**Background**

People who film with a phone while walking get shaky pictures. They need a folding three-axis hand-held gimbal that keeps the phone level, carries a fill light and can stand on a table by itself on a small tripod. It is used upright and with the grip held level, mostly outdoors in dry weather, and travels in a bag.

**Goals**

- Hold phones of 150 to 280 g, 55 to 80 mm wide, up to 10 mm thick and up to 160 mm long, without tools.
- Drive all three axes at up to 180° a second.
- Turn at least 280° about the grip, turn the screen at least 280° in its own plane, and nod at least 75° up and down from upright.
- Run for 8 hours on a charge with the light off. Charge within 3.5 hours from a 5 V USB-C supply.
- Light what the rear camera sees, from warm to cool.
- Let the hand on the grip steer, shoot, zoom, change mode and switch the light.
- Stand on a level table with the heaviest phone, whichever way it faces.

**Constraints**

- Folded, with the tripod off, no more than 175 mm long. No joint may swing loose in the bag.
- No more than 480 g with the tripod and without a phone.
- The tripod joins the grip by the 1/4-20 UNC camera thread of ISO 1222, so that the grip also fits ordinary tripods. A longer screw must do no harm inside.
- Protection against rain is not asked for.
- 100,000 a year.

## Design

**What the phone asks of the joints**

The heaviest phone weighs 0.28 × 9.81 = 2.7 N, so each 10 mm off an axis costs 27 mN m. Balance therefore decides the motor size. The second load case is the grip held level: the phone then hangs about 125 mm from the pan bearings and, with the arms, puts about 0.5 N m on them.

I name the joints pan (along the grip), roll (which nods the phone) and tilt (which turns the screen in its plane).

**Direct drive**

Small geared motors would give torque easily, but their backlash would appear in the picture. I use one direct-drive outrunner in all three joints: stator Ø25 x 6, 12 slots, 14 poles, rated 30 mN m with a 55 mN m peak. At peak it draws 0.055 / 0.033 = 1.7 A, which takes 2.5 V over 1.5 ohm. At 180°/s the back-EMF adds 0.1 V. On an empty cell of 3.0 V that leaves 0.4 V for bridge and leads, so the full peak is sure only on a fuller cell. The rated torque needs 1.5 V at that speed.

Two flanged 6 x 10 x 3 bearings stand 7.4 mm apart between centres. The 0.5 N m loads each with about 70 N, against a static rating of some 200 N.

**Getting a 160 mm phone past the roll drum**

With roll and tilt square to each other, the phone's corner, 89 mm from the tilt axis, would have to pass in front of the drum's end. The drum is 15.2 mm deep, so the axes would need 105 mm of reach before any clearance. I set them at 75° instead. The phone then passes over the drum, and 94.4 mm is enough. A 7 mm hub under the clamp lifts the phone's back 5.4 mm clear of the drum; a hub under 1.6 mm would let them touch.

The hub also balances the roll joint. The middle of an 8 mm phone lies 7 mm ahead of the crossing of the axes, or 6.8 mm from the roll axis. A 280 g phone gives 19 mN m there and a 150 g phone 10. The tilt motor and arm pull back with an estimated 16. The motor holds the difference, at most about 6 mN m. With the grip level, pan holds an estimated 20 mN m at most.

**A clamp that centres**

With one fixed jaw, set for the middle width, the phone would sit 6 mm off the axis at 55 and at 80 mm. That is 17 mN m on tilt, more than half of the motor's rating. So both ends slide 20 mm, each with a rack on a shared acetal pinion, module 0.8 with 16 teeth. The pads open from 50 to 90 mm.

Two springs of 0.175 N/mm push each end. At 55 mm they are 18 mm short of free length, so each jaw presses with 2 × 18 × 0.175 = 6.3 N. Two rubber pads hold 2.7 N of phone with a friction of 2.7 / 12.6 = 0.21, which dry rubber exceeds. The jaws fold into pockets.

**Folding, and staying folded**

Unfolded, grip and clamp are 288 mm long. A hinge on the pan cap lets the curved arm swing 126.7° over the top, so that the clamp lies on the grip's back. The length is then 158 mm.

With the grip level the hinge carries 2.7 N × 0.106 m = 0.29 N m from the phone and about 0.15 from the arms. A disc spring under the knob keeps 300 N on two phenolic washers of 4.9 mm mean radius: 2 × 0.35 × 300 × 0.0049 = 1.0 N m.

The motors have no brakes. In storage a notch in the roll drum comes down over a fin on the grip and locks pan and roll, and the clamp's rubber face presses on the grip and holds tilt. One knob is meant to secure all four joints.

**Light and wires**

The lamps belong in the back of the straight arm. The tilt axis is square to the phone, so the light keeps pointing with the rear camera while the screen turns. Their board has room for two rows, warm and cool, behind an opal diffuser.

Every driven joint turns less than one revolution, so the wires twist inside hollow shafts and need no slip rings. Six 0.6 mm cores pass the 3.6 mm bore of the pan shaft and four pass each of the others. A slack loop lies below the fold hinge. Stops guard the wires. Each motor has its driver board and Hall sensors behind it, so only supply and a two-wire bus cross the joints.

**Grip, cell and tripod**

Eight hours at 1.7 W is 13.6 Wh. An 18650 cell holds 13 at best, and a 3.6 Ah 21700 holds 13.3, which would run out about 10 minutes early. I use a 4 Ah 21700: it holds 4 × 3.7 = 14.8 Wh and still fits a grip 32 mm wide. Joystick, keys and zoom slider lie within the thumb's reach, and a trigger sits behind.

The zinc tripod nut is threaded 6.5 mm deep and is blind, so a long screw cannot reach the cell. The tripod's feet reach 87 mm from the axis, which puts the tipping line 51 mm out. The phone's middle stays within 24 mm. The arms hang out the other way: 20 mN m on 7.0 N puts the whole about 3 mm off.

**Materials and processes at 100,000 a year**

This volume carries moulds for every plastic piece.

- Arms, pan cap, motor seat, hub and legs are PA6-GF30. Cast aluminium is twice as dense, and the arms hang on the motors. Ribs cross under the curved arm's cover because an open channel twists easily.
- Shells, covers and the clamp's frame, back and ends are PC-ABS. Keys, trigger and knob are ABS, the jaws PC.
- Motor bases and bells are die-cast A380. Their sleeves, bores and spigots are turned, then the threads are tapped.
- Shafts are turned stainless steel and guide rods are cold headed. Rubber pads are die-cut.

Moulding asks for draft, cored bosses and room for gates. Holes in the straight arm that slant to its mould are drilled afterwards.

Motor windings and magnets, bearings, cell, switches, joystick, screws and spring washers are bought. The clamp springs are coiled from spring steel wire.

**Assembly and service**

Trigger, slider, main and socket boards, nut and cell go into the rear shell. The head is built aside: each motor is screwed into its housing while its lead is drawn through the shaft, then the arms, clamp and hinge follow. The head is screwed into the rear shell, all plugs are joined, and the front shell closes the grip. The covers follow, and the tripod is screwed on last.

With the tripod off, two screws behind and one below release the front shell, and the cell lifts out. The roll joint is harder to service, because its root cover is glued.

**Check against the brief**

- Phone width and thickness: met, 50 to 90 mm for 55 to 80, and 11 mm for 10.
- Phone mass, 150 to 280 g: met by estimate for a phone centred lengthwise, 20 mN m on pan against the rated 30; to be tested. The user must place it within (30 - 20) / 2.7 = 3.7 mm.
- Phone length, 160 mm: clearance to the curved arm is estimated at about 5 mm at the closest, over the whole nod; to be tested.
- Speed, 180°/s: the voltage suffices at the rated torque; levelling to be tested.
- Travel about the grip and in the screen's plane: met, 320° each against 280°.
- Nod, 75° up and down: missed upward. The roll axis rises 21.7° and stands 75° from the tilt axis, so with the grip upright the camera looks 80° down but only 75 - 21.7 = 53° up. The hand must lean the grip for more. Before release the roll axis must be laid level and set at 80° to the tilt axis, which gives 80 - 0 = 80° up and, with the roll stop 7.5° short of the lowest point, 77° down. Both arms and the fold hinge must be laid out anew for that, so the phone's clearance to drum and grip, the balance and the folded length have to be worked out again.
- Running time, 8 hours: not shown. 14.8 Wh / 1.7 W = 8.7 h, with the draw still to be measured; above 14.8 / 8 = 1.85 W it must be cut before release.
- Charging: 4 Ah / 1.5 A = 2.7 h plus the taper, about 3.3 h; to be tested.
- Light and controls: joystick, shutter key, zoom slider, mode and light keys are there. The lamps, and the link that carries shots and zoom to the phone, aren't in the model yet and must be chosen; colours and brightness of the light to be tested.
- Standing on a table: met, 24 mm against 51.
- Folded length: met, 158 mm against 175. Holding in a bag: to be tested, once the tolerances are summed, as the clamp's rubber overlaps the grip by only 0.3 mm.
- Mass: met by estimate, 432 g against 480; to be weighed.
- Tripod thread: met, and blind.
- Dry use: met with narrow gaps; there are no seals.
- Volume: moulded and cast pieces suit it; mould cavities and cycle times have yet to be worked out.

The model doesn't have the new roll axis yet: it still has the axis rising 21.7° and standing 75° from the tilt axis, and the arms and fold hinge laid out for that.

Two more weak spots stay open. There is no balance trim, so the gimbal should not run empty; the controller must be made to cut the motors when no phone is in. The curved arm is the softest link, with a sideways resonance estimated near 15 Hz, which the controller must be tuned around once it is measured on the new arm, with the lightest and the heaviest phone.

design.py (build123d, millimetres) builds the pieces and their assembly, and ends with product, the parts list, where each made piece names the folder of its shop programs. Its other words: bodies: what moves as one, the first standing still; joins: how the copies of a body hold; joints: a tree, each at 0 in the pose drawn; stops: copies that meet at the end of a range; couples: gears, screws, belts and cables; springs: their two ends; cables: drawn only; order: each copy with the way it comes from, and how far; show: about six seconds of the product at work; yearly: how many are made in a year; spec: the ratings, loads, sizes and flows of such a product; drives: what moves each axis; tools: tool points with their payload. Part 1 of 3:

FILE: design.py
"""Folding three-axis phone gimbal with fill light and table tripod."""

import math
from functools import cache

from build123d import *


ADD, CUT, KEEP = Mode.ADD, Mode.SUBTRACT, Mode.INTERSECT
DRAFT, FINE_DRAFT, CAST_DRAFT = 1, 0.6, 2.5
WALL, COVER_T, RIB_T = 2, 1.4, 1.2
CORNER_R, ROOT_FILLET = WALL / 2, WALL / 4  # inside a moulding: between walls; at the roots of ribs and beside a board
GATE_ROOM, PIN_GATE_D, GATE_LUG = 0.5, 1, (1.4, 2.4, 1.2)  # room for the vestige of a gate; a lug under a cover takes one that would stand in its seam
SEAM, PLAY, KEY_PLAY = 0.1, 0.2, 0.3  # round a cover; round a moving moulding; over the flange of a key that lies on its switch
RIM, LEDGE = 1.5, 0.8  # wall beside a cover; the step that it lies on
DISH_D, DISH_FLOOR_D, DISH_DEPTH = 28, 22, 0.9  # the dished caps behind the roll and tilt motors
HOOK_Y, HOOK_T, HOOK_W, BARB, BARB_H = 15.6, 1.25, 4, 0.45, 1.5  # snap hooks of the covers
PEG_D, PEG_L, PEG_BOSS_D, PEG_PRESS, GLUED_PRESS = 2, 3.5, 4.4, 0.09, 0.04
RING_CORD, RING_SEAT, PIN_PLAY = 1, 0.5, 0.1  # O-rings on the pins of legs and jaws, squeezed by a quarter, give these hinges their drag
M2, M2_CLEAR, SMALL, SMALL_CLEAR, PILOT = 2, 2.2, 1.7, 1.9, 0.8  # screws; a pilot hole is 0.8 d

# Axes
PAN_ANGLE = 30
HINGE_R, HINGE_Z = 34.6, 190
ELBOW_R, ELBOW_Z, ELBOW_RISE = 72.2, 261.2, 21.7
REACH, SKEW = 94.4, 75  # from the roll seam to the tilt axis; the angle between these axes
PAN_RANGE, ROLL_RANGE, TILT_RANGE = 320, 345, 320
FOLD_RANGE = 180 + ELBOW_RISE - SKEW  # folded, the clamp's face lies flat on the back of the grip
STOP_SPARE = 3  # degrees by which pan and tilt can turn beyond the controller's range, up to the lugs that guard the wires
TILT_STOP = 45  # where the turning lug stands
ROLL_LUGS = (8, 6.4)  # degrees that the nose on the curved arm and the rib on the roll drum are wide; they stop the roll joint

# Motor, the same in all three joints; z = 0 under its base
BASE_D, BASE_T, BASE_LUG_D, BASE_LUG_H, BASE_SCREW_R = 28.2, 1.6, 5, 2.4, 11.5
SLEEVE_D, SLEEVE_H, SHOULDER_D = 13, 9.2, 14.6
LEAD_R, LEAD_ANGLE, LEAD_SLOT, LEAD_PITCH, LEAD_COLLAR = 10.3, 60, (5.8, 2), 1.8, 1
KEY_W, KEY_DEPTH, BASE_FLAT = 3, 1.2, 13.4  # two flats give the covers' hooks room to bend
BEARING_D, BEARING_W, FLANGE_D, FLANGE_T, INNER_RING_D, BEARING_FIT = 10, 3, 11.2, 0.6, 7.4, 0.02  # MF106ZZ; both rings slide on, and retaining compound sets them under preload
SHAFT_D, SHAFT_BORE, SHAFT_LOW, SHAFT_TOP, COLLAR_D, SHAFT_PRESS = 6, 3.6, -3.3, 15, 7.2, 0.04
WASHER_T, CLIP_T, GROOVE_D, GROOVE_W = 0.3, 0.7, 5, 0.75  # DIN 6799 5
SENSE_D, SENSE_T = 8.4, 1.5
STATOR_D, STATOR_Z, STACK, SLOTS, POLES, AIR_GAP = 25, 3.7, 6, 12, 14, 0.3
COIL_R, COIL_W, COIL_END = 8.4, 3.9, 0.8
ROTOR_D, YOKE_D, ROTOR_Z = 30, 28.4, 3
BELL_Z, BELL_RIM_Z, BELL_WEB_Z, BELL_TOP, BELL_HUB_D, BELL_SCREW_R = 10.2, 11.2, 12.8, 13.2, 17, 6.25
BELL_VENT_R, BELL_VENT_D, BELL_PILOT_D = 10.9, 3.2, 8
FLOOR_T, FLOOR_HOLE_D, BOARD_T, DRIVER_HOLE_D, STOP_R = 2, 12.4, 1, 9.4, 15.4
GLUE = 0.04

# Tripod
HUB_D, HUB_SEAM_D, HUB_FOOT_D, HUB_LOW, HUB_TOP, HUB_EDGE = 33.5, 32, 29.5, 28.5, 42, 0.9
PIVOT_R, PIVOT_Z, LEG_SPREAD, LEG_ANGLES = 12.5, 34, 70, (90, 210, 330)
LEG_R, LEG_W, LEG_START, LEG_END, LEG_FLARE, LEG_ROOM_W = 16, 22, 6.2, 83, 19, 17.6
LEG_RIB_X, LEG_RIB_PITCH, LEG_RIB_Z, LEG_PIPS = 21, 14.5, -6.4, (19, 64)
TONGUE_W, TONGUE_GAP, TONGUE_EYE, LEG_PIN_D, LEG_PIN_L = 8.4, 4.4, 2.8, 2, 14
FOOT_L, FOOT_T, FOOT_PROUD = 9.5, 1, 0.4
STUD_D, STUD_PITCH, STUD_L, STUD_AF, STUD_HEAD, STUD_PROUD = 6.35, 1.27, 7.9, 11.1, 4, 4.5  # 1/4-20 UNC x 5/16, the tripod thread of ISO 1222
HUB_SCREW_R, HUB_SCREW_Z = 11, 31.8

# Grip: x to the right, y up, z toward the thumb. Rows: height, half width, depth in front, depth behind, fullness
GRIP_LOW, GRIP_TOP, GRIP_BEVEL = HUB_TOP, 172, (2.6, 4.5)
GRIP_ROWS = [(41, 15.1, 15.3, 15.3, 2.3), (52, 15.3, 15.7, 15.8, 2.3), (60, 15.5, 16, 17, 2.3), (68, 15.7, 16.3, 15.5, 2.3), (76, 15.9, 16.5, 17.6, 2.3),
             (86, 16, 16.8, 15.7, 2.3), (96, 16, 17, 17.8, 2.3), (106, 16, 17, 15.9, 2.3), (116, 16, 17.2, 17.8, 2.3), (122, 16.2, 18.6, 17.7, 2.2),
             (128, 17, 23, 18, 2.1), (133, 18.3, 27.5, 19, 2), (138, 20, 28.5, 20.3, 2), (142, 21, 28, 21.1, 2), (152, 21.7, 25.5, 21.7, 2), (164, 22.5, 22.6, 22.5, 2), (173, 23, 22.4, 23, 2)]
GRIP_SECTIONS = 41
LIP_SPAN, LIP_H, LIP_T = (50, 118), 1.2, 0.95
POD_Y, POD_R, POD_FLARE, POD_BEVEL = 151.6, 19.5, 8.6, 1.3
PANEL_Y, PANEL_Z, PANEL_LEAN = 154, 30, 18
PANEL_R, PANEL_CENTRE, PANEL_TOP, PANEL_T, PANEL_LEDGE, KEY_BOARD_DEPTH = 16.6, -2, 16.4, 1.6, 1.1, 6.8
STICK_AT, SHUTTER_AT, OVAL_AT = (-5.2, 0), (10.1, -3.9), ((11.7, 5.7), (2.6, -12.7))
STICK_CAP_D, STICK_CAP_Z, STICK_CAP_T, STICK_NECK_D, STICK_HOLE_D, STICK_SWING = 16, 2, 2.2, 4.6, 8, 12
STICK_CASE, STICK_CASE_H, STICK_PIVOT, STICK_BALL_D, STICK_STEM, STICK_STEM_TOP, STICK_GRIP = 13.6, 4.4, 2.4, 3.8, 2, 9, 0.2
SHUTTER_D, OVAL, KEY_PROUD, KEY_FLANGE, KEY_FLANGE_T = 8.2, (8.6, 4), 1, 0.9, 1.1
LAMP_Y, LAMP_X, LAMP_D, LAMP_BAR = 13.2, (-6.3, -2.4, 0.7, 3.8, 6.9), 1.4, 3.2
LAMP_PLAY = 0.3  # round the four dots of the light guide; its bar locates it
PANEL_SCREWS = ((-13, 11), (13, 12), (-7, -12))
TACT_W, TACT_BODY_H, TACT_H, TACT_BUTTON_D, TACT_SPAN, TACT_TRAVEL = 4.5, 3, 3.8, 2.4, 7, 0.25
SHELL_SCREWS, SHELL_SCREW_SEAT, SHELL_BORE_D = ((-12.5, 135), (12.5, 135)), -1, 4.6
MAIN_Z, MAIN_SCREWS = 1.6, ((-10, 156.5), (10, 156.5))  # the main board's rear face
MAIN_OUTLINE = ((12.5, 126.6), (15.4, 132), (16.6, 141), (16.6, 159.6))
TRIGGER_Y, TRIGGER, TRIGGER_FACE, TRIGGER_LEAN, TRIGGER_SEAT = 132.5, (21, 9.4), -21, 9, -14.5
TRIGGER_STEM, TRIGGER_RIB = (4.4, 8), 1.6
ZOOM_X, ZOOM_Y, ZOOM_LEAN, ZOOM_CAP, ZOOM_NECK, ZOOM_WALL, ZOOM_TRAVEL = -20.9, 148.5, 5, (13.6, 5), (4.4, 2.6), 1.6, 1.5
ZOOM_SWITCH, ZOOM_SWITCH_DEPTH, LEVER_W = (9, 4, 3.2), 5, 1.4
REST_Y, CREASE_Y = 142.5, 150  # the step on the side of the head, and the crease behind
CATCH_Y, CATCH_W, CATCH_R = 167.2, 2.6, 25.4  # the storage catch: a fin that enters the notch in the folded roll drum
CELL_D, CELL_L, CELL_Y, CRADLE_Y, CELL_STOP, GUSSET_L, FOAM = 21.6, 73, 53, (62, 76, 100, 114), 4, 6, (12, 22, 2)  # protected 21700
USB_Y, USB_MOUTH, USB_RECESS, USB_FACE = 46.6, (9.3, 3.5), (12.6, 6.8), -14.6  # USB Type-C receptacle; the recess clears the largest plug, 12.35 x 6.5
USB_SHELL, USB_BOARD, USB_BOARD_Z = (8.94, 3.2), (17, 8.1), -13  # the tripod nut backs the board against a plug
NUT_SPIGOT_D, NUT_BOSS_D, NUT_H, NUT_FLANGE, NUT_SCREW_R, NUT_ANGLE = 8.6, 10, 10.6, (21, 7, 3), 7.9, 27
NUT_THREAD, NUT_DRILL, NUT_DRILL_DEPTH = 6.5, 5.1, 8.5  # the socket is blind, so that no screw reaches the cell
SEAT_D, SEAT_TOP, SEAT_FLANGE_D, SEAT_FLANGE_T, SEAT_LUG_H = 34, 173.3, 38, 1.7, 2.4
SEAT_SCREWS, SEAT_EAR_W, SEAT_EAR_T = ((-16.8, 162.2), (16.8, 162.2)), 4.4, 3

# Pan cap and hinge
CAP_D, CAP_LOW, CAP_TOP, CAP_BLEND, CAP_EDGE = 40, 173.2, 185.2, 16, 0.5
CAP_FLOOR, CAP_COVER_T, CAP_HOOK_Y, CAP_CATCH = 180, 1.2, 17.2, 177.6
FORK_W, FORK_GAP, EAR_R, EAR_L, EAR_RISE, HEEL_Z = 28, 18.8, 7.9, 12, 47, 183.3
EAR_CAP_R, EAR_CAP_T, EAR_CAP_FACE, EAR_BUTTON_D = 5.8, 1.2, 13.7, 4.6
EAR_PEG_L = 2.5
HEEL_SLOPE, HEEL_LAND = 20, 1.2  # the open stop rises from its seam toward the hub, so that the heel pushes along the fork's back
HUB_R, KNUCKLE_W, BOLT_HEAD_D = 7, 17.8, 8.6
KNOB_D, KNOB_TOP_D, KNOB_L, KNOB_FLUTES = 15.8, 12.8, 14.2, 8
BOLT_D, BOLT_L, BOLT_NECK, INSERT_D, INSERT_L = 4, 35, 4, 5, 6
NECK_PLAY, NECK_CORNER = 0.04, 0.35
DISC_SPRING, DISC_FITTED = (10, 4.2, 0.5), 0.55  # 0.75 free; 300 N as fitted
FRICTION_D, FRICTION_T, SPIGOT_D, WIRE_SLOT = 13, 0.5, 6.4, 3

# Curved arm: z along the roll axis from the seam, the arm toward -x
DRUM_D, DRUM_BACK, DRUM_FRONT, DRUM_GAP = 38, -13, 15.2, 0.3
ARM_W, ARM_BLEND, ARM_BEVEL, ARM_FACE = 22.2, 30, 1.3, -1.2
INNER_ARC, OUTER_ARC = (-22, 116), (-14, 175)  # where each face starts to curve, and its radius
ARM_NECK_X, LUG_X, LUG = -69, -23, (2.4, 6, 5.4)
ROLL_RIB_R, ROLL_RIB_L = 21.4, 4
DRUM_BORE_D, ROLL_MOTOR_Z = 35.4, -4.6
ARM_PEGS, ARM_RIB_T, ARM_WIRE_ROOM = (-34, -52, -70), 1.4, 2.4  # diagonal ribs cross at each peg, and the harness lies over them

# Straight arm: z along the tilt axis from where the roll axis meets it, the arm toward +x
POT_D, POT_BACK, POT_RIM = 37.4, -39.4, -19
POT_BORE_D, TILT_MOTOR_Z, LIGHT_BOARD = 33.4, -31.6, (35, 16)
BAR_W, BAR_FACE, BAR_BLEND, ROOT_R = 21.8, -30.9, 15, 9.5
LIGHT_X, SOCKET_X = (23.8, 62.2), 66.8
SKIRT_T, SKIRT_H, SKIRT_TUCK = 1.2, 2, 1.5  # of the diffuser
ROOT_START, ROOT_END, ROOT_W, ROOT_T = 57.4, 10.5, 19, 1.2
ROOT_CORNERS = (1.8, 3.2)  # the far ones are tighter, so that the slide can form them
ROOT_FLOOR, ROOT_SEAT, ROOT_BOSS_TOP, ROOT_PEGS = -35.6, 12.2, -8.6, ((8.5, -6.4), (8.5, 6.4))

# Clamp: z from its back
CLAMP_W, CLAMP_L, CLAMP_T, CLAMP_CORNER, CLAMP_EDGE, CLAMP_BACK_EDGE, FRAME_L = 45, 67.4, 14, 7.5, 1.4, 2.6, 44.4
POCKET_W, POCKET_FLOOR, POCKET_END, BRIDGE_W, LIP_GROOVE = 31.8, 5.2, 30.4, 10.8, (8, 12.8, 0.7)
CLAMP_HUB, PHONE_T = 7, 8  # the hub sets the phone clear of the roll drum, and so far ahead of the roll axis that it weighs up motor and arm
BACK_T, BACK_ROOM, BRIDGE_ROOM, BRIDGE_SCREWS, BRIDGE_BOSS_D = 1.2, 3.4, 7.8, ((-12.5, 0), (12.5, 0)), 5.4
SENSOR_Z, SENSOR_BOARD, BRIDGE_SEAT = 0.8, (31, 16), 2.4  # the board's upper face
MODULE, TEETH, BACKLASH, POST_D, RACK_BACK, RACK_TEETH, RACK_KNEE, SLIDE_PLAY = 0.8, 16, 0.1, 4.4, 9.6, 12, 17, 0.15  # a pinion between two racks keeps the phone centred
PINION_GATE_R = 4  # on the pinion's web
PAD_W, PAD_L, PAD_WAIST, PAD_ARM, PAD_T, PAD_SUNK, PAD_MARGIN = 38.8, 36.8, 4.4, 2.4, 1, 0.6, 0.5
WINDOW = (22, 5.2)
ROD_X, ROD_Z, ROD_D, ROD_HEAD_D, ROD_HEAD_T, ROD_GRIP, ROD_WALL, CLAMP_TRAVEL = 19.2, (3.2, 7.9), 2, 4, 1, 7, 2.5, 20  # rods, bores and racks run in silicone grease
SPRING_D, SPRING_WIRE, SPRING_COILS, SPRING_FREE = 3, 0.35, 46, 56
JAW_Y, JAW_Z, JAW_W, JAW_R, JAW_L, JAW_LIP, JAW_CHEEK = 27, 10.7, 31.2, 3.3, 18.5, 5.6, 4
JAW_DISH_D, JAW_PAD = 23.4, (27, 7.5, 2)
JAW_PIN_D, JAW_PIN_L, JAW_PIN_PRESS = 1.5, 10, 0.02

# Wiring; terminals are in their board's coordinates
CORE_D, PLUG_PITCH, PLUG_Z = 0.6, 1.2, 0.7  # AWG 28 in JST ACH plugs, 2 A a contact
CELL_LEAD_D, CELL_PITCH, CELL_PLUG_Z = 1.4, 2, 1  # AWG 20 in a Molex Pico-Lock 2.0 plug, 5.5 A a contact
MAIN_CELL, MAIN_USB, MAIN_KEYS = (-1.6, 131.6), (9.4, 129.8), (10.9, 142)
MAIN_PAN, MAIN_ROLL, MAIN_LIGHT = [(x, 149.4) for x in (-7.2, 0.7, 7.4)]
KEY_LEAD, SOCKET_LEAD, LIGHT_IN, LIGHT_OUT, SENSOR_IN = (-5.6, 9), (6.2, 7.5), (14, 0), (-14, 0), (0, 4.6)
DRIVER_PLUG_R, OUT_ANGLE = 10.6, 165


def sin(a):
    return math.sin(math.radians(a))


def cos(a):
    return math.cos(math.radians(a))


def tan(a):
    return math.tan(math.radians(a))


def polar(r, a, centre=(0, 0)):
    return (centre[0] + r * cos(a), centre[1] + r * sin(a))


def thirds(r, start=0):
    return [polar(r, start + a) for a in (0, 120, 240)]


# Frames of the links. Roll and tilt stand so that the clamp is upright.
ROLL_ANGLE = -math.degrees(math.acos(-tan(ELBOW_RISE) / tan(SKEW)))
TILT_ANGLE = math.degrees(math.asin(sin(ELBOW_RISE) / sin(SKEW)))
GRIP = Location(Plane.XZ)
PANEL_PLANE = Plane((0, PANEL_Y, PANEL_Z), (1, 0, 0), (0, sin(PANEL_LEAN), cos(PANEL_LEAN)))
ZOOM_PLANE = Plane((ZOOM_X, ZOOM_Y, 0), (-sin(ZOOM_LEAN), cos(ZOOM_LEAN), 0), (-cos(ZOOM_LEAN), -sin(ZOOM_LEAN), 0))
UPRIGHT = Plane((0, 0, 0), (1, 0, 0), (0, 1, 0))  # in the grip: its z is the pan axis
ENDWAYS = Plane((0, 0, 0), (-1, 0, 0), (0, 1, 0))  # in the clamp: its z is the way that an end slides
PANEL, ZOOM = GRIP * PANEL_PLANE.location, GRIP * ZOOM_PLANE.location
PAN = Rot(0, 0, PAN_ANGLE)
ELBOW_IN_PAN = Pos(ELBOW_R, 0, ELBOW_Z) * Rot(0, ELBOW_RISE - 90, 0)
ELBOW = PAN * ELBOW_IN_PAN
DRUM_PLANE = Plane(Rot(0, -SKEW, 0) * Pos(0, 0, -REACH))  # in the straight arm: the roll seam
ROOT_PLANE = Plane((ROOT_START, 0, BAR_FACE), (cos(SKEW / 2), 0, sin(SKEW / 2)), (-sin(SKEW / 2), 0, cos(SKEW / 2)))  # the root cover goes in along its z
DRUM = ELBOW * Rot(0, 0, ROLL_ANGLE)
WRIST = DRUM * DRUM_PLANE.location.inverse()
CLAMP = WRIST * Rot(0, 0, TILT_ANGLE) * Pos(0, 0, TILT_MOTOR_Z + BELL_TOP + CLAMP_HUB)
PAN_MOTOR_Z = CAP_FLOOR - BELL_TOP
KNUCKLE = tuple((ELBOW_IN_PAN.inverse() * Pos(HINGE_R, 0, HINGE_Z)).position)[::2]  # the hinge in the curved arm
ARM_ROOM_END = KNUCKLE[0] - 2.8  # the cover ends there too, and leaves the heel its whole wall
ARM_COVER_END = ARM_ROOM_END + SEAM
FOLDED_WRIST = Pos(HINGE_R, 0, HINGE_Z) * Rot(0, -FOLD_RANGE, 0) * Pos(-HINGE_R, 0, -HINGE_Z) * ELBOW_IN_PAN * Pos(0, 0, REACH)
FOLDED_AXIS, FOLDED_HEIGHT = -FOLDED_WRIST.position.X, FOLDED_WRIST.position.Z  # folded: from the pan axis and from the floor to where roll and tilt axes meet
EAR_FOOT = polar(-EAR_L, EAR_RISE, (HINGE_R, HINGE_Z))
LEG_TOP = LEG_R - PIVOT_R
FOOT_PLANE = Plane((Pos(PIVOT_R, 0, PIVOT_Z) * Rot(0, 90 - LEG_SPREAD, 0)).inverse())  # the floor, seen from a spread leg
FOOT_TIP = PIVOT_R + (LEG_END - (PIVOT_Z - FOOT_PROUD) * cos(LEG_SPREAD)) / sin(LEG_SPREAD)
ROD_L = FRAME_L + ROD_GRIP - ROD_HEAD_T - 2 * PLAY
SPRING_L = ROD_L - ROD_GRIP - ROD_WALL
GROOVE_TOP = -FLANGE_T - WASHER_T
SHELF_Y = GRIP_TOP - WALL - SEAT_FLANGE_T - 1.1  # the ribs under the pan seat's flange
USB_BOARD_Y = USB_Y + USB_SHELL[1] / 2
ROOT_PEG_TIP = ROOT_BOSS_TOP - PEG_L + 0.6 + GATE_ROOM
PAN_COVER_END = HINGE_R - HUB_R - 2 * SEAM
STUD_SEAT = HUB_TOP + STUD_PROUD - STUD_L
KEY_FLANGE_Z, TRIGGER_FLANGE_Z = -PANEL_T - KEY_PLAY, TRIGGER_SEAT + KEY_PLAY
KNOB_Z = EAR_CAP_FACE + DISC_FITTED
PITCH_R, RACK_Z = MODULE * TEETH / 2, (BACK_T + SLIDE_PLAY, BACK_ROOM - SLIDE_PLAY)
DRIVER_IN, DRIVER_OUT = polar(DRIVER_PLUG_R, LEAD_ANGLE), polar(DRIVER_PLUG_R, OUT_ANGLE)
DRIVER_PHASES = [polar(k * LEAD_PITCH, 90 - LEAD_ANGLE, polar(LEAD_R, -LEAD_ANGLE)) for k in (-1, 0, 1)]


# Sketches and features that many pieces share

def disc(d, *at):
    with BuildSketch() as sketch:
        with Locations(*(at or [(0, 0)])):
            Circle(d / 2)
    return sketch.sketch


def rect(w, l, *at, r=0, angle=0):
    with BuildSketch() as sketch:
        with Locations(*(at or [(0, 0)])):
            RectangleRounded(w, l, r, angle) if r else Rectangle(w, l, angle)
    return sketch.sketch


def span(x0, x1, y0, y1, r=0):
    return rect(abs(x1 - x0), abs(y1 - y0), ((x0 + x1) / 2, (y0 + y1) / 2), r=r)


def oblong(l, w, *at, angle=0):
    with BuildSketch() as sketch:
        with Locations(*(at or [(0, 0)])):
            SlotOverall(l, w, angle)
    return sketch.sketch


def outline(*points):
    """A polygon; a third number rounds that corner."""
    with BuildSketch() as sketch:
        turn = sum(a[0] * b[1] - a[1] * b[0] for a, b in zip(points, points[1:] + points[:1]))
        Polygon(*[p[:2] for p in points[::1 if turn > 0 else -1]], align=None)
        for x, y, r in (p for p in points if len(p) == 3):
            fillet(sketch.vertices().sort_by_distance((x, y, 0))[0], r)
    return sketch.sketch


def mirrored(*points):
    """A polygon from its right half."""
    return outline(*points, *[(-p[0], *p[1:]) for p in points[::-1] if p[0]])


def flanked(*points):
    """A polygon from its upper half."""
    return outline(*points, *[(x, -y, *r) for x, y, *r in points[::-1]])


def keyhole(d, w, end, blend, inset=0):
    """A round housing that blends into an arm, which runs along x to its end."""
    with BuildSketch() as sketch:
        Circle(d / 2 - inset)
        with Locations((end / 2, 0)):
            Rectangle(abs(end), w - 2 * inset)
        fillet([v for v in sketch.vertices() if abs(v.X) < d / 2 and abs(abs(v.Y) - w / 2 + inset) < 0.01], blend + inset)
    return sketch.sketch


def sector(r0, r1, angle, width):
    with BuildSketch() as sketch:
        Circle(r1)
        Circle(r0, mode=CUT)
        Polygon((0, 0), polar(2 * r1, angle - width / 2), polar(2 * r1, angle + width / 2), align=None, mode=KEEP)
    return sketch.sketch


def rise(sketch, z0, z1, draft=DRAFT, mode=ADD, on=Plane.XY):
    """Extrudes a sketch from z0 to z1 over a plane; it narrows by the draft on the way."""
    way = math.copysign(1, z1 - z0)
    solids = extrude(sketch, abs(z1 - z0), dir=(0, 0, way), mode=Mode.PRIVATE).solids()
    if draft:
        solids = [s.draft([f for f in s.faces() if abs(f.normal_at().Z) < 0.5], Plane((0, 0, 0), z_dir=(0, 0, way)), draft) for s in solids]
    body = Part([on.location * Pos(0, 0, z0) * s for s in solids])
    if mode != Mode.PRIVATE:
        add(body, mode=mode)
    return body


def sink(sketch, z0, z1, draft=DRAFT, on=Plane.XY):
    rise(sketch, z0, z1, draft, CUT, on)


def hollow_out(sketch, z0, z1, draft=DRAFT, r=CORNER_R):
    """A room from z0 to its floor at z1, which meets the walls in a radius."""
    with BuildPart() as room:
        rise(sketch, z0, z1, draft)
        fillet(room.faces().sort_by(Axis.Z)[-1 if z1 > z0 else 0].edges(), r)
    add(room.part, mode=CUT)


def across(sketch, y0, y1, mode=ADD):
    """Extrudes a side view (x, z) from y0 to y1."""
    return rise(sketch, -y1, -y0, 0, mode, Plane.XZ)


def spun(*points, mode=ADD, on=Plane.XY):
    """Revolves a half section (r, z) about a plane's z axis."""
    body = on.location * revolve(Plane.XZ * outline(*points), Axis.Z, mode=Mode.PRIVATE)
    if mode != Mode.PRIVATE:
        add(body, mode=mode)
    return body


def hooks(root, catch, y=HOOK_Y):
    """Two snap hooks, from a cover's underside to just past the face that they catch on."""
    way = math.copysign(1, catch - root)
    seat = catch + way * 0.03
    for s in (1, -1):
        side = [(y - HOOK_T, root), (y, root), (y, seat), (y + BARB, seat), (y + BARB, seat + way * 0.3), (y - 0.15, seat + way * BARB_H),
                (y - HOOK_T + 0.55, seat + way * BARB_H), (y - HOOK_T + 0.2, seat + way * (BARB_H - 0.7))]
        rise(outline(*[(s * u, v) for u, v in side]), -HOOK_W / 2, HOOK_W / 2, 0, on=Plane.YZ)


def pegs(press, z0, z1, *at):
    """Pegs of a cover, pressed into round holes; the taper at the tip leads them in."""
    rise(disc(PEG_D + press, *at), z0, z1 - math.copysign(0.6, z1 - z0), 0)
    rise(disc(PEG_D + press, *at), z1 - math.copysign(0.6, z1 - z0), z1, 20)


def ring_seats(pin_d, half, on):
    """A pivot hole, and a seat for an O-ring in each flank."""
    sink(disc(pin_d + PIN_PLAY), -2 * half, 2 * half, 0, on)
    for s in (1, -1):
        sink(ring_seat(pin_d), s * half, s * (half - RING_SEAT), 0, on)


def ring_seat(pin_d):
    return disc(pin_d + 2.5 * RING_CORD)


def hook_windows(z0, z1, y=HOOK_Y):
    sink(rect(HOOK_W + 0.5, 1.9, (0, y - 0.9), (0, 0.9 - y)), z0, z1, 0)


def dish(face):
    """The dished cap of a cover whose outside looks along -z."""
    spun((0, face + 0.1), (DISH_D / 2 + 0.4, face + 0.1), (DISH_D / 2 + 0.4, face + COVER_T), (DISH_FLOOR_D / 2 + 0.4, face + COVER_T + DISH_DEPTH), (0, face + COVER_T + DISH_DEPTH))
    spun((0, face), (DISH_D / 2, face), (DISH_FLOOR_D / 2, face + DISH_DEPTH), (0, face + DISH_DEPTH), mode=CUT)


def lead_slot(margin=0):
    return oblong(*(size + 2 * margin for size in LEAD_SLOT), polar(LEAD_R, LEAD_ANGLE), angle=LEAD_ANGLE + 90)


def motor_floor(z, wall_r):
    """Pilot pads, key and holes for a motor's base in a housing's floor, whose top is at z, and a collar that keeps the leads off the metal."""
    rise(lead_slot(LEAD_COLLAR), z, z + BASE_T + PLAY, 0)
    for a in (0, 120, 240):
        rise(sector(BASE_D / 2 + 0.06, wall_r + 0.4, a, 16), z, z + BASE_T, 0)
    rise(span(-wall_r - 0.4, KEY_DEPTH - SEAM - BASE_D / 2, SEAM - KEY_W / 2, KEY_W / 2 - SEAM), z, z + BASE_T - PLAY, 0)
    for hole in (disc(FLOOR_HOLE_D), disc(M2_CLEAR, *thirds(BASE_SCREW_R)), lead_slot()):
        sink(hole, z + BASE_T + PLAY, z - FLOOR_T, 0)


def bell_holes(z, top, start=0, on=Plane.XY):
    """The hole for a bell's pilot and three screw holes, in a floor that lies on the bell at z."""
    sink(disc(BELL_PILOT_D + PLAY), z, top, 0, on)
    sink(disc(M2_CLEAR, *thirds(BELL_SCREW_R, start)), z, top, 0, on)


def stop_lug(r1, angle, travel, z0, z1):
    """One of the two lugs that keep a joint under a full turn."""
    rise(sector(STOP_R, r1, angle, (360 - travel - STOP_SPARE) / 2), z0, z1, FINE_DRAFT)


# Motor

def make_motor_base(stock=0):
    """With stock: the die casting, before its sleeve and bore are turned."""
    lean = tan(CAST_DRAFT) * bool(stock)
    with BuildPart() as base:
        rise(disc(BASE_D), 0, BASE_T, CAST_DRAFT)
        rise(rect(2 * BASE_D, 2 * BASE_FLAT), 0, BASE_T, CAST_DRAFT, KEEP)
        rise(disc(BASE_LUG_D, *thirds(BASE_SCREW_R)), BASE_T, BASE_LUG_H, 2 * CAST_DRAFT)
        rise(disc(SHOULDER_D), BASE_T, STATOR_Z + stock, CAST_DRAFT)
        spun((0, STATOR_Z), (SLEEVE_D / 2 + stock + lean * STACK, STATOR_Z), (SLEEVE_D / 2 + stock, SLEEVE_H + stock - 0.3), (SLEEVE_D / 2 + stock - 0.3, SLEEVE_H + stock), (0, SLEEVE_H + stock))
        if stock:
            sink(disc(BEARING_D - 2 * stock), 0, SLEEVE_H + stock, CAST_DRAFT)
            sink(disc(BEARING_D + 0.4), 0, 0.6, 45)
        else:
            r = (BEARING_D + BEARING_FIT) / 2
            spun((0, 0), (r + 0.2, 0), (r, 0.2), (r, SLEEVE_H - 0.2), (r + 0.2, SLEEVE_H), (0, SLEEVE_H), mode=CUT)
            sink(disc(M2, *thirds(BASE_SCREW_R)), 0, BASE_LUG_H, 0)
        sink(lead_slot(LEAD_COLLAR + 0.3), BASE_T, 0, 2 * CAST_DRAFT)
        sink(rect(2 * KEY_DEPTH, KEY_W + 0.3, (-BASE_D / 2, 0), r=0.6), BASE_T, 0, CAST_DRAFT)
    return base.part


def make_rotor_bell(stock=0):
    """With stock: the die casting, before its spigot and bore are turned."""
    spigot, low = (YOKE_D - GLUE) / 2 + stock, BELL_Z - stock
    with BuildPart() as bell:
        spun((0, low), (BELL_HUB_D / 2 - 0.6, low), (BELL_HUB_D / 2 - 0.45, BELL_RIM_Z - PLAY), (YOKE_D / 2 - 1.6, BELL_RIM_Z - PLAY), (YOKE_D / 2 - 1.4, low), (spigot - 0.3, low),
             (spigot, low + 0.3), (spigot + stock / 4, BELL_RIM_Z), (ROTOR_D / 2, BELL_RIM_Z), (ROTOR_D / 2 - 0.06, BELL_WEB_Z), (BELL_HUB_D / 2 + 0.3, BELL_WEB_Z), (BELL_HUB_D / 2, BELL_TOP), (0, BELL_TOP))
        rise(disc(BELL_PILOT_D), BELL_TOP, SHAFT_TOP, CAST_DRAFT)
        sink(disc(BELL_VENT_D, *thirds(BELL_VENT_R, 30), *thirds(BELL_VENT_R, 90)), BELL_WEB_Z, BELL_Z, 2 * CAST_DRAFT)
        if stock:
            sink(disc(SHAFT_D - 2 * stock), low, SHAFT_TOP, CAST_DRAFT)
        else:
            spun((0, BELL_Z), (SHAFT_D / 2 + 0.25, BELL_Z), (SHAFT_D / 2, BELL_Z + 0.25), (SHAFT_D / 2, SHAFT_TOP), (0, SHAFT_TOP), mode=CUT)
            sink(disc(M2, *thirds(BELL_SCREW_R)), BELL_Z, BELL_TOP, 0)
    return bell.part


def make_motor_shaft():
    r, seat, collar, bore = (SHAFT_D - BEARING_FIT) / 2, (SHAFT_D + SHAFT_PRESS) / 2, SLEEVE_H + FLANGE_T, SHAFT_BORE / 2
    with BuildPart() as shaft:
        spun((bore + 0.3, SHAFT_LOW), (r - 0.3, SHAFT_LOW), (r, SHAFT_LOW + 0.3), (r, collar), (COLLAR_D / 2, collar), (COLLAR_D / 2, BELL_Z), (seat, BELL_Z),
             (seat, SHAFT_TOP - 0.3), (seat - 0.3, SHAFT_TOP), (bore + 0.3, SHAFT_TOP), (bore, SHAFT_TOP - 0.3), (bore, SHAFT_LOW + 0.3))
        spun((GROOVE_D / 2, GROOVE_TOP + GROOVE_W - CLIP_T), (SHAFT_D, GROOVE_TOP + GROOVE_W - CLIP_T), (SHAFT_D, GROOVE_TOP - CLIP_T), (GROOVE_D / 2, GROOVE_TOP - CLIP_T), mode=CUT)
    return shaft.part


def make_stator():
    with BuildPart() as stator:
        with BuildSketch(Plane.XY.offset(STATOR_Z)):
            Circle(STATOR_D / 2)
            Circle(STATOR_D / 2 - 0.8, mode=CUT)
            with PolarLocations(STATOR_D / 2, SLOTS, 180 / SLOTS):
                Rectangle(3, 1.4, mode=CUT)
            with PolarLocations(STATOR_D / 2 - 2.8, SLOTS):
                Rectangle(4.6, 1.8)
            Circle(SHOULDER_D / 2 + 0.6)
            Circle((SLEEVE_D + GLUE) / 2, mode=CUT)
        extrude(amount=STACK)
        for k in range(SLOTS):  # coils
            coil = Plane((0, 0, STATOR_Z + STACK / 2), (-sin(k * 360 / SLOTS), cos(k * 360 / SLOTS), 0), (cos(k * 360 / SLOTS), sin(k * 360 / SLOTS), 0))
            rise(rect(COIL_W, STACK + 2 * COIL_END, r=1.2), COIL_R, STATOR_D / 2 - 1.1, 0, on=coil)
    return stator.part


def make_magnet_ring():
    with BuildPart() as ring:
        with BuildSketch(Plane.XY.offset(STATOR_Z)):
            Circle(YOKE_D / 2)
            Circle(STATOR_D / 2 + AIR_GAP, mode=CUT)
            with PolarLocations(YOKE_D / 2, POLES):
                Rectangle(4, 0.8, mode=CUT)
        extrude(amount=STACK)
        tube(ROTOR_D, YOKE_D, ROTOR_Z, BELL_RIM_Z)
    return ring.part


def tube(d, bore, z0, z1):
    spun((bore / 2, z0), (d / 2, z0), (d / 2, z1), (bore / 2, z1))


def make_ring(d, bore, t):
    with BuildPart() as ring:
        tube(d, bore, 0, t)
    return ring.part


def make_bearing_outer():
    with BuildPart() as ring:
        tube(BEARING_D, INNER_RING_D + 0.1, 0.15, BEARING_W - 0.15)
        tube(BEARING_D, BEARING_D - 1.2, 0, BEARING_W)
        tube(FLANGE_D, BEARING_D - 1.2, 0, FLANGE_T)
    return ring.part


def make_clip():
    with BuildPart() as clip:
        with BuildSketch():
            Circle(5.5)
            Circle(GROOVE_D / 2, mode=CUT)
            Polygon((0, -2.05), (1.5, -2.05), (6, -3.4), (6, 3.4), (1.5, 2.05), (0, 2.05), align=None, mode=CUT)
        extrude(amount=CLIP_T)
    return clip.part


def make_motor_board():
    with BuildPart() as board:
        with BuildSketch():
            Circle(BASE_D / 2)
            Circle(DRIVER_HOLE_D / 2, mode=CUT)
            with PolarLocations(BASE_SCREW_R, 3):
                Circle(M2_CLEAR / 2, mode=CUT)
        extrude(amount=BOARD_T)
    return board.part


# Screws and pins

def make_pan_screw(d, length, head, high, tip):
    with BuildPart() as screw:
        spun((0, -length), (d / 2 - min(tip, 0.4 * d), -length), (d / 2, tip - length), (d / 2, 0), (head / 2, 0), (head / 2, 0.45 * high), (0.32 * head, high), (0, high))
        for a in (0, 90):
            sink(rect(head / 2, d / 4, angle=a), high, high / 3, 0)
    return screw.part


def make_countersunk_screw(d, length, head):
    with BuildPart() as screw:
        spun((0, -length), (d / 2 - 0.2, -length), (d / 2, 0.2 - length), (d / 2, (d - head) / 2), (head / 2, 0), (0, 0))
        with BuildSketch():
            RegularPolygon(0.32 * d, 6, major_radius=False)
        extrude(amount=-d / 2, mode=CUT)
    return screw.part


def make_pin(d, length):
    r, edge = d / 2, d / 10
    with BuildPart() as pin:
        spun((0, 0), (r - edge, 0), (r, edge), (r, length - edge), (r - edge, length), (0, length))
    return pin.part


def make_o_ring(bore):
    with BuildPart() as ring:
        Torus((bore + RING_CORD) / 2, RING_CORD / 2)
    return ring.part


# Tripod

def hexagon(af):
    with BuildSketch() as sketch:
        RegularPolygon(af / 2, 6, major_radius=False)
    return sketch.sketch


def leg_planes():
    return [Plane(Rot(0, 0, a)) for a in LEG_ANGLES]


def pin_grooves():
    for plane in leg_planes():
        rise(disc(LEG_PIN_D, (PIVOT_R, PIVOT_Z)), -LEG_PIN_L / 2 - SEAM, LEG_PIN_L / 2 + SEAM, 0, CUT, Plane(plane.location * Plane.XZ.location))


def make_hub_top():
    slot, roof = TONGUE_W / 2 + PLAY, PIVOT_Z + LEG_TOP / sin(LEG_SPREAD)
    with BuildPart() as hub:
        spun((0, PIVOT_Z), (HUB_SEAM_D / 2, PIVOT_Z), (HUB_D / 2 - 0.15, PIVOT_Z + 2.5), (HUB_D / 2, HUB_TOP - HUB_EDGE), (HUB_D / 2 - HUB_EDGE, HUB_TOP), (0, HUB_TOP))
        for plane in leg_planes():
            with BuildPart(mode=Mode.PRIVATE) as notch:  # its sloping roof is the stop of the spread leg
                rise(span(PIVOT_R - LEG_TOP - 0.4, HUB_D, -slot - 0.05, slot + 0.05), PIVOT_Z, HUB_TOP - WALL, FINE_DRAFT)
                across(outline((PIVOT_R, HUB_TOP), (PIVOT_R, roof), (HUB_D, roof - (HUB_D - PIVOT_R) / tan(LEG_SPREAD)), (HUB_D, HUB_TOP)), -HUB_D, HUB_D, CUT)
            add(plane.location * notch.part, mode=CUT)
        for a in LEG_ANGLES:  # coring beside the screw bosses
            sink(disc(2.6, polar(HUB_SCREW_R + 1.6, a + 42), polar(HUB_SCREW_R + 1.6, a - 42)), PIVOT_Z, HUB_TOP - WALL)
            sink(disc(2.6, polar(HUB_SCREW_R - 2.4, a + 42), polar(HUB_SCREW_R - 2.4, a - 42)), PIVOT_Z, HUB_TOP - WALL)
        sink(hexagon(STUD_AF + 0.3), PIVOT_Z, STUD_SEAT, FINE_DRAFT)
        sink(disc(STUD_D + 0.25), HUB_TOP, PIVOT_Z, FINE_DRAFT)
        sink(disc(PILOT * M2, *thirds(HUB_SCREW_R, LEG_ANGLES[0] + 60)), PIVOT_Z, HUB_TOP - 1.5, 0)
        pin_grooves()
    return hub.part


def make_hub_bottom():
    slot, screws = TONGUE_W / 2 + PLAY, thirds(HUB_SCREW_R, LEG_ANGLES[0] + 60)
    with BuildPart() as hub:
        spun((0, HUB_LOW), (HUB_FOOT_D / 2, HUB_LOW, 0.8), (HUB_SEAM_D / 2, PIVOT_Z), (0, PIVOT_Z))
        rise(disc(STUD_AF - 3), PIVOT_Z, STUD_SEAT - STUD_HEAD - SEAM)  # backs the head of the stud
        sink(disc(2 * (PIVOT_R - LEG_TOP - WALL - 0.4)), HUB_LOW, PIVOT_Z - WALL)
        for plane in leg_planes():
            sink(span(PIVOT_R - LEG_TOP - 0.5, HUB_D, -slot - 0.06, slot + 0.06), HUB_LOW, PIVOT_Z, FINE_DRAFT, plane)
        for a in LEG_ANGLES:  # coring
            sink(disc(2.6, polar(HUB_SCREW_R - 0.2, a + 37), polar(HUB_SCREW_R - 0.2, a - 37)), HUB_LOW, PIVOT_Z - WALL)
        sink(disc(4.4, *screws), HUB_LOW, HUB_SCREW_Z)
        sink(disc(M2_CLEAR, *screws), HUB_SCREW_Z, PIVOT_Z, 0)
        pin_grooves()
    return hub.part


def make_stud():
    with BuildPart() as stud:
        rise(hexagon(STUD_AF), 0, STUD_HEAD, 0)
        spun((0, 0), (STUD_D / 2, 0), (STUD_D / 2, 0.6 - STUD_L), (STUD_D / 2 - 0.6, -STUD_L), (0, -STUD_L))
    return stud.part


def leg_third(inset=PLAY):
    """The third of the shut tripod that one leg may fill, seen along the leg."""
    apex = inset / sin(60) - PIVOT_R
    return outline((0, apex), (HUB_D * sin(60), apex + HUB_D / 2), (-HUB_D * sin(60), apex + HUB_D / 2))

def make_leg():
    """x runs from the pivot to the foot, z outward."""
    half, low, room = LEG_W / 2, -PIVOT_R, LEG_ROOM_W / 2
    ribs = [LEG_RIB_X + k * LEG_RIB_PITCH for k in range(3)]
    with BuildPart() as hollow:
        heel = LEG_END - FOOT_L
        rise(flanked((LEG_START + WALL, room, 1), (heel + 4.2, room), (heel + 4.2, room - 1), (heel - 1.6, 3.6, 1)), low, LEG_TOP, FINE_DRAFT)
        for s in (1, -1):  # coring under the pad
            rise(outline((heel + 1.9, s * 0.6), (heel + 7.3, s * 0.6), (heel + 7.3, s * 6.9, 0.7), (heel + 1.9, s * 3.7)), low, LEG_TOP)
        rise(disc(2 * (LEG_R - 1.8), (0, low)), 0, LEG_END, 0, KEEP, Plane.YZ)
        sink(span(ribs[0], ribs[2] + LEG_RIB_PITCH, -0.9, 0.9), LEG_TOP, LEG_RIB_Z, FINE_DRAFT)
        sink(rect(RIB_T, LEG_W, *[(x, 0) for x in ribs]), LEG_TOP, LEG_RIB_Z, FINE_DRAFT)
        slant = math.degrees(math.atan2(room, LEG_RIB_PITCH))
        for x, way in ((ribs[0], 1), (ribs[1], -1), (ribs[2], 1)):
            for s in (1, -1):
                sink(rect(math.hypot(room, LEG_RIB_PITCH) + 2 * RIB_T, RIB_T, (x + LEG_RIB_PITCH / 2, s * room / 2), angle=s * way * slant), LEG_TOP, LEG_RIB_Z, FINE_DRAFT)
        sink(disc(5, (ribs[0], 0), (ribs[2], 0)), LEG_TOP, LEG_RIB_Z, FINE_DRAFT)
        for s in (1, -1):
            sink(span(0, ribs[0], s * TONGUE_GAP / 2, s * TONGUE_W / 2), LEG_TOP, LEG_RIB_Z, FINE_DRAFT)
        floors = [f for f in hollow.faces().filter_by(GeomType.CYLINDER) if f.normal_at().Z > 0.5]
        fillet([e for f in floors for e in f.edges()], ROOT_FILLET)
    with BuildPart() as leg:
        rise(flanked((LEG_START, LEG_R - 1), (LEG_FLARE - 4, half + 0.1, 18), (LEG_END + 0.1, half + 0.1, 2)), low, LEG_TOP + 1, FINE_DRAFT)
        spun((0, 0), (LEG_R, 0), (LEG_R, LEG_END + 0.5, 2.2), (0, LEG_END + 0.5), mode=KEEP, on=Plane((0, 0, low), (0, 0, -1), (1, 0, 0)))
        rise(leg_third(), 0, LEG_END + 1, 0, KEEP, Plane.YZ)
        rim = low + (room + PLAY / cos(60)) / tan(60)
        across(outline((0, rim), (LEG_END - FOOT_L - 3, rim), (LEG_END - FOOT_L - 0.5, low), (0, low)), -LEG_W, LEG_W, CUT)
        sink(rect(3 * LEG_END, 2 * LEG_W), FOOT_PROUD, -LEG_W, 0, FOOT_PLANE)
        sink(foot_outline(SEAM), 0, FOOT_T, 0, Plane(FOOT_PLANE.location * Pos(FOOT_TIP, 0, 0)))
        add(hollow.part, mode=CUT)
        sink(span(LEG_START - 1, LEG_START + WALL + 1, 0.6 - room, room - 0.6), low, LEG_RIB_Z + 2.6)
        with BuildPart():  # the tongue that goes into the hub
            rise(span(-LEG_TOP - 1, LEG_START + 1, -TONGUE_W / 2, TONGUE_W / 2), -LEG_TOP, LEG_TOP + 1, 0)
            across(oblong(4 * LEG_START + 2 * LEG_TOP, 2 * LEG_TOP, (2 * LEG_START, 0)), -LEG_W, LEG_W, KEEP)
            rise(disc(2 * LEG_R, (0, low)), -LEG_START, LEG_END, 0, KEEP, Plane.YZ)
            sink(span(TONGUE_EYE, LEG_START, -TONGUE_GAP / 2, TONGUE_GAP / 2), -LEG_TOP, LEG_TOP - 1.8)
        ring_seats(LEG_PIN_D, TONGUE_W / 2, Plane.XZ)
        sink(disc(2, (ribs[0], 0), (ribs[2], 0)), LEG_RIB_Z, 0)
        sink(disc(1.2, *[(x, s * (half + room) / 2) for x in LEG_PIPS for s in (1, -1)]), low, rim + 2, 0)
    return leg.part


def foot_outline(play=0):
    toe, heel = play - 1.2, 1.4 - FOOT_L - play
    return outline((toe, -8.2 - play, 0.8), (toe, 8.2 + play, 0.8), (heel, 4.4 + play, 0.8), (heel, -4.4 - play, 0.8))


def make_foot_pad():
    with BuildPart() as pad:
        rise(foot_outline(), 0, FOOT_T, 0)
    return pad.part


# Grip

def grip_row(y):
    """Half width, depths and fullness at a height, on curves through the rows that never overshoot them."""
    k = max(i for i, row in enumerate(GRIP_ROWS[:-1]) if i == 0 or row[0] <= y)
    near = [GRIP_ROWS[min(max(k + i, 0), len(GRIP_ROWS) - 1)] for i in (-1, 0, 1, 2)]
    step = near[2][0] - near[1][0]
    t, row = (y - near[1][0]) / step, []
    for c in range(1, 5):
        rates = [(b[c] - a[c]) / (b[0] - a[0]) if b[0] > a[0] else (near[2][c] - near[1][c]) / step for a, b in zip(near, near[1:])]
        p, q = (2 * u * v / (u + v) if u * v > 0 else 0 for u, v in zip(rates, rates[1:]))
        row.append((1 + 2 * t) * (1 - t) ** 2 * near[1][c] + t * t * (3 - 2 * t) * near[2][c] + t * (1 - t) * step * ((1 - t) * p - t * q))
    return row


def grip_section(y, side, wall):
    """Half of the grip at a height: the front (side 1) or the rear (-1). With a wall it is the room inside, which reaches past the parting."""
    row, above, below = grip_row(y), grip_row(y + 0.5), grip_row(y - 0.5)
    half, depth = (row[c] - wall * math.hypot(1, above[c] - below[c]) for c in (0, 1 if side > 0 else 2))
    start, lean = -0.5 * bool(wall), tan(2 * DRAFT)
    points = []
    for a in range(0, 181, 15):
        reach = (abs(cos(a)) ** row[3] + abs(sin(a)) ** row[3]) ** (-1 / row[3])
        high = reach * sin(a) * (depth - start)
        points.append(Vector((half - lean * high * (1 - reach * sin(a))) * reach * cos(a), y, side * (start + high)))
    ways = [Vector(-lean, 0, way * side).normalized() * (depth * math.pi / 12) for way in (1, -1)]
    return Wire([Edge.make_spline(points, ways, parameters=list(range(13)), scale=False), Edge.make_line(points[-1], points[0])])


def grip_half(side, wall=0):
    low, top = GRIP_ROWS[0][0], GRIP_ROWS[-1][0]
    return Solid.make_loft([grip_section(low + (top - low) * k / (GRIP_SECTIONS - 1), side, wall) for k in range(GRIP_SECTIONS)])


def shield(centre, r, top, bevel=(0, 0), corner=0):
    """The U of the thumb pod: a round bottom and flanks that flare up to the top."""
    x, y = polar(r, -POD_FLARE, (0, centre))
    flank = [(x + (top - bevel[1] - y) * tan(POD_FLARE), top - bevel[1])] + [(x + (top - y) * tan(POD_FLARE) - bevel[0], top)] * bool(bevel[0])
    with BuildSketch() as sketch:
        with BuildLine():
            ThreePointArc((-x, y), (0, centre - r), (x, y))
            Polyline((x, y), *flank, *[(-u, v) for u, v in flank[::-1]], (-x, y))
        make_face()
        if corner:
            fillet(sketch.vertices().group_by(Axis.Y)[-1], corner)
    return sketch.sketch


def panel_outline(inset=0):
    return shield(PANEL_CENTRE, PANEL_R - inset, PANEL_TOP - inset, corner=2.4 - inset)


@cache
def grip_body(side, wall=0):
    """A half of the grip as one solid; with a wall, the room in it."""
    head, (bevel_w, bevel_h) = grip_row(GRIP_TOP)[0] - wall, GRIP_BEVEL
    with BuildPart() as body:
        add(grip_half(side, wall))
        top = GRIP_TOP - wall / 3
        spun((head - bevel_w * 1.5, top + bevel_h / 2), (head + bevel_w / 2, top - bevel_h * 1.5), (2 * head, top - bevel_h * 1.5), (2 * head, top + bevel_h / 2), mode=CUT, on=UPRIGHT)
        if side > 0:
            with BuildPart() as pod:
                rise(shield(POD_Y, POD_R - wall * 1.1, GRIP_TOP + 0.7, (bevel_w + 0.5, bevel_h + 0.5)), 1, 2 * PANEL_Z)
                split(bisect_by=PANEL_PLANE.offset(-KEY_BOARD_DEPTH * wall / WALL), keep=Keep.BOTTOM)
                if not wall:
                    face = pod.faces().filter_by(PANEL_PLANE)[0]
                    chamfer(face.edges().sort_by(Axis.Y)[:3], POD_BEVEL)
        rise(span(-GRIP_TOP, GRIP_TOP, GRIP_LOW + wall, GRIP_TOP - wall), -side * bool(wall), side * 2 * PANEL_Z, FINE_DRAFT, KEEP)
    return body.part


def grip_rib(y, side, start, x0=-PANEL_Z, x1=PANEL_Z):
    """A cross rib, left standing in the room of a shell from its wall to a depth."""
    sink(span(x0, x1, y - RIB_T / 2 - 0.25, y + RIB_T / 2 + 0.25), side * PANEL_Z, side * start, 0.5)


def lip_outline(s, outer, inner):
    heights = [LIP_SPAN[0] + (LIP_SPAN[1] - LIP_SPAN[0]) * k / 4 + (k - 2) * PLAY * (inner > WALL) for k in range(5)]
    return outline(*[(s * (grip_row(y)[0] - outer), y) for y in heights], *[(s * (grip_row(y)[0] - inner), y) for y in heights[::-1]])


def nut_screws():
    return [polar(s * NUT_SCREW_R, NUT_ANGLE) for s in (1, -1)]


def shell_openings(side):
    """What both shells have: the bore for the pan seat, the hole for the tripod nut with one of its screws, and the zoom slider's slot."""
    sink(disc(SEAT_D + SEAM), GRIP_TOP + 1, GRIP_TOP - WALL - SEAT_FLANGE_T - 3, 0, UPRIGHT)
    sink(disc(NUT_SPIGOT_D + SEAM), GRIP_LOW - 1, GRIP_LOW + WALL + 0.5, 0, UPRIGHT)
    x, y = nut_screws()[side > 0]
    spun((0, -1), (2.3, -1), (2.3, 0.25), (1.1, 1.45), (1.1, WALL + 0.5), (0, WALL + 0.5), mode=CUT, on=Plane(UPRIGHT.location * Pos(x, y, GRIP_LOW)))
    sink(oblong(ZOOM_CAP[0] + 2 * ZOOM_TRAVEL + 2.4, ZOOM_CAP[1] + 1), 0, 3, 0, ZOOM_PLANE)
    sink(rect(ZOOM_NECK[0] + 2 * ZOOM_TRAVEL, ZOOM_NECK[1] + 2 * SEAM), 0.5, -ZOOM_WALL - 0.5, 0, ZOOM_PLANE)
    sink(rect(ZOOM_CAP[0] + 2 * ZOOM_TRAVEL - 1.4, ZOOM_CAP[1] + 0.6), -ZOOM_WALL, -ZOOM_WALL - 2, 0, ZOOM_PLANE)


def shell_ribs(side):
    """Left standing in the room of both shells: the cradle of the cell, and the flat behind the zoom slider."""
    with BuildPart(mode=Mode.PRIVATE) as cradle:
        for y in CRADLE_Y:
            rise(span(-PANEL_Z, PANEL_Z, y - RIB_T / 2 - 0.15, y + RIB_T / 2 + 0.15), side * 20, side * 3, FINE_DRAFT)
        sink(disc(CELL_D + (side > 0) * 0.6), CELL_Y, CELL_Y + CELL_L, 0, UPRIGHT)
        if side > 0:
            sink(span(-FOAM[0] / 2 - 0.5, FOAM[0] / 2 + 0.5, GRIP_LOW, GRIP_TOP), 0, CELL_D / 2 + 0.7 * FOAM[2])
    add(cradle.part, mode=CUT)
    sink(rect(ZOOM_CAP[0] + 4, 12), 1, -ZOOM_WALL, 0, ZOOM_PLANE)


def make_front_shell():
    with BuildPart() as room:
        add(grip_body(1, WALL))
        shell_ribs(1)
        stop, clear = CELL_Y + CELL_L + 1.1, MAIN_Z + BOARD_T + 3
        grip_rib(stop, 1, clear, -CELL_STOP, CELL_STOP)
        for s in (1, -1):  # gussets back the cell's upper stop
            with BuildPart(mode=CUT):
                rise(rect(RIB_T + 0.4, 2 * GUSSET_L, (s * (CELL_STOP - 1.1), stop + GUSSET_L - 0.4)), PANEL_Z, clear, 0.5)
                rise(outline((stop - 1, clear), (stop + 0.5, clear), (stop + GUSSET_L, PANEL_Z - 5), (stop + GUSSET_L, PANEL_Z), (stop - 1, PANEL_Z)), -PANEL_Z, PANEL_Z, 0, KEEP, Plane.YZ)
        for s in (1, -1):
            sink(span(s * 13, s * PANEL_Z, SHELF_Y - 0.55, SHELF_Y + 0.85), 21, SEAT_EAR_T + KEY_PLAY, 0.5)  # carries the pan seat's flange
        sink(disc(5.4, *SHELL_SCREWS), PANEL_Z, MAIN_Z + BOARD_T)
    with BuildPart() as shell:
        add(grip_body(1))
        add(room.part, mode=CUT)
        sink(panel_outline(-SEAM), 0, -PANEL_T, PANEL_LEAN + DRAFT, PANEL_PLANE)
        sink(panel_outline(PANEL_LEDGE), -PANEL_T, -KEY_BOARD_DEPTH - 0.05, FINE_DRAFT, PANEL_PLANE)
        sink(disc(PILOT * M2 + 0.1, *SHELL_SCREWS), MAIN_Z + BOARD_T, MAIN_Z + BOARD_T + 7.5, FINE_DRAFT)
        for s in (1, -1):
            sink(lip_outline(s, WALL - LIP_T - SEAM, WALL + 1), -1, LIP_H + SEAM, 0)
        shell_openings(1)
    return shell.part


def make_rear_shell():
    with BuildPart() as room:
        add(grip_body(-1, WALL))
        shell_ribs(-1)
        grip_rib(CELL_Y - 1.1, -1, NUT_BOSS_D / 2 + 0.3, -CELL_STOP, CELL_STOP)
        for s in (1, -1):  # two more upper stops for the cell, tied to the side walls
            grip_rib(CELL_Y + CELL_L + 1.1, -1, 1.5, s * (TRIGGER[1] / 2 + 1.5), s * PANEL_Z)
        grip_rib(SHELF_Y, -1, -1)
        sink(span(-KEY_W / 2, KEY_W / 2, SHELF_Y, GRIP_TOP), -PANEL_Z, -SEAT_D / 2 - 0.6)  # keys the pan seat
        sink(oblong(TRIGGER[0] + 3.4, TRIGGER[1] + 3.4, (0, TRIGGER_Y), angle=90), -PANEL_Z, TRIGGER_SEAT)
        sink(disc(SHELL_BORE_D + 2.8, *SHELL_SCREWS), -20, 0, FINE_DRAFT)
        sink(disc(5.2, *MAIN_SCREWS), -22, 0)
        sink(disc(SEAT_EAR_W + 0.5, *SEAT_SCREWS), -16, 0)
        for s in (1, -1):  # slots for the socket board
            sink(span(s * (USB_BOARD[0] / 2 - 1.4), s * (USB_BOARD[0] / 2 + 1.4), USB_BOARD_Y - 1.5, USB_BOARD_Y + BOARD_T + 1.5), -16, USB_BOARD_Z + USB_BOARD[1] - 1.6, FINE_DRAFT)
    with BuildPart() as shell:
        add(grip_body(-1))
        add(room.part, mode=CUT)
        rise(disc(SHELL_BORE_D + 2, *SHELL_SCREWS), 0, MAIN_Z)
        rise(disc(4.4, *MAIN_SCREWS), 0, MAIN_Z)
        for s in (1, -1):
            rise(lip_outline(s, WALL - LIP_T, WALL - 0.02), 0, LIP_H, 0)
        rise(mirrored((CATCH_W / 2, CATCH_Y), (CATCH_W / 2, GRIP_TOP - 1.3), (CATCH_W / 4, GRIP_TOP - SEAM)), -20.1, -CATCH_R)
        rise(outline((19.6, REST_Y - 3), (21.3, REST_Y - 1.5), (21.6, REST_Y + 2.4), (19.8, REST_Y + 3)), 0, -3.4)
        sink(disc(SHELL_BORE_D + 0.4, *SHELL_SCREWS), -20, SHELL_SCREW_SEAT, FINE_DRAFT)
        chamfer(shell.edges(Select.LAST).filter_by(GeomType.BSPLINE).sort_by(SortBy.LENGTH)[-2:], 0.35)
        sink(disc(M2_CLEAR, *SHELL_SCREWS), SHELL_SCREW_SEAT, MAIN_Z, 0)
        sink(disc(PILOT * M2 + 0.1, *MAIN_SCREWS), MAIN_Z, MAIN_Z - 7)
        sink(disc(PILOT * M2 + 0.1, *SEAT_SCREWS), 0, -5.5)
        sink(oblong(TRIGGER[0] + 0.62, TRIGGER[1] + 0.62, (0, TRIGGER_Y), angle=90), -24, TRIGGER_SEAT + 0.1, FINE_DRAFT)
        sink(rect(*USB_RECESS, (0, USB_Y), r=1.4), USB_FACE - 3, USB_FACE, 0)
        sink(oblong(*USB_MOUTH, (0, USB_Y)), USB_FACE - 1, USB_FACE + 3, 0)
        rise(socket_board_outline(0.1), USB_BOARD_Y - 0.05, USB_BOARD_Y + BOARD_T + 0.05, 0, CUT, UPRIGHT)
        sink(oblong(20, 0.8, (0, CREASE_Y)), -PANEL_Z, 0.6 - grip_row(CREASE_Y)[2], 0)
        shell_openings(-1)
    return shell.part


def socket_board_outline(play=0):
    near, far = -USB_BOARD_Z - USB_BOARD[1] - play, -USB_BOARD_Z + play
    return mirrored((USB_BOARD[0] / 2 + play, near), (USB_BOARD[0] / 2 + play, far - 2.6), (5.6 + play, far))


def main_board_outline():
    return mirrored(*MAIN_OUTLINE)


def key_board_outline():
    return shield(0, PANEL_R + SEAM, PANEL_TOP - 1.4, corner=2)


def make_board(shape, holes=(), d=M2_CLEAR):
    with BuildPart() as board:
        rise(shape, 0, BOARD_T, 0)
        if holes:
            sink(disc(d, *holes), 0, BOARD_T, 0)
    return board.part


def make_main_board():
    return make_board(main_board_outline(), SHELL_SCREWS + MAIN_SCREWS)


def make_key_board():
    return make_board(key_board_outline(), PANEL_SCREWS, SMALL_CLEAR)


def make_socket_board():
    return make_board(socket_board_outline())


def lamp_outline(bar_play=0, dot_play=0):
    with BuildSketch() as sketch:
        add(oblong(LAMP_BAR - bar_play, LAMP_D - bar_play, (LAMP_X[0], LAMP_Y)))
        add(disc(LAMP_D - dot_play, *[(x, LAMP_Y) for x in LAMP_X[1:]]))
    return sketch.sketch
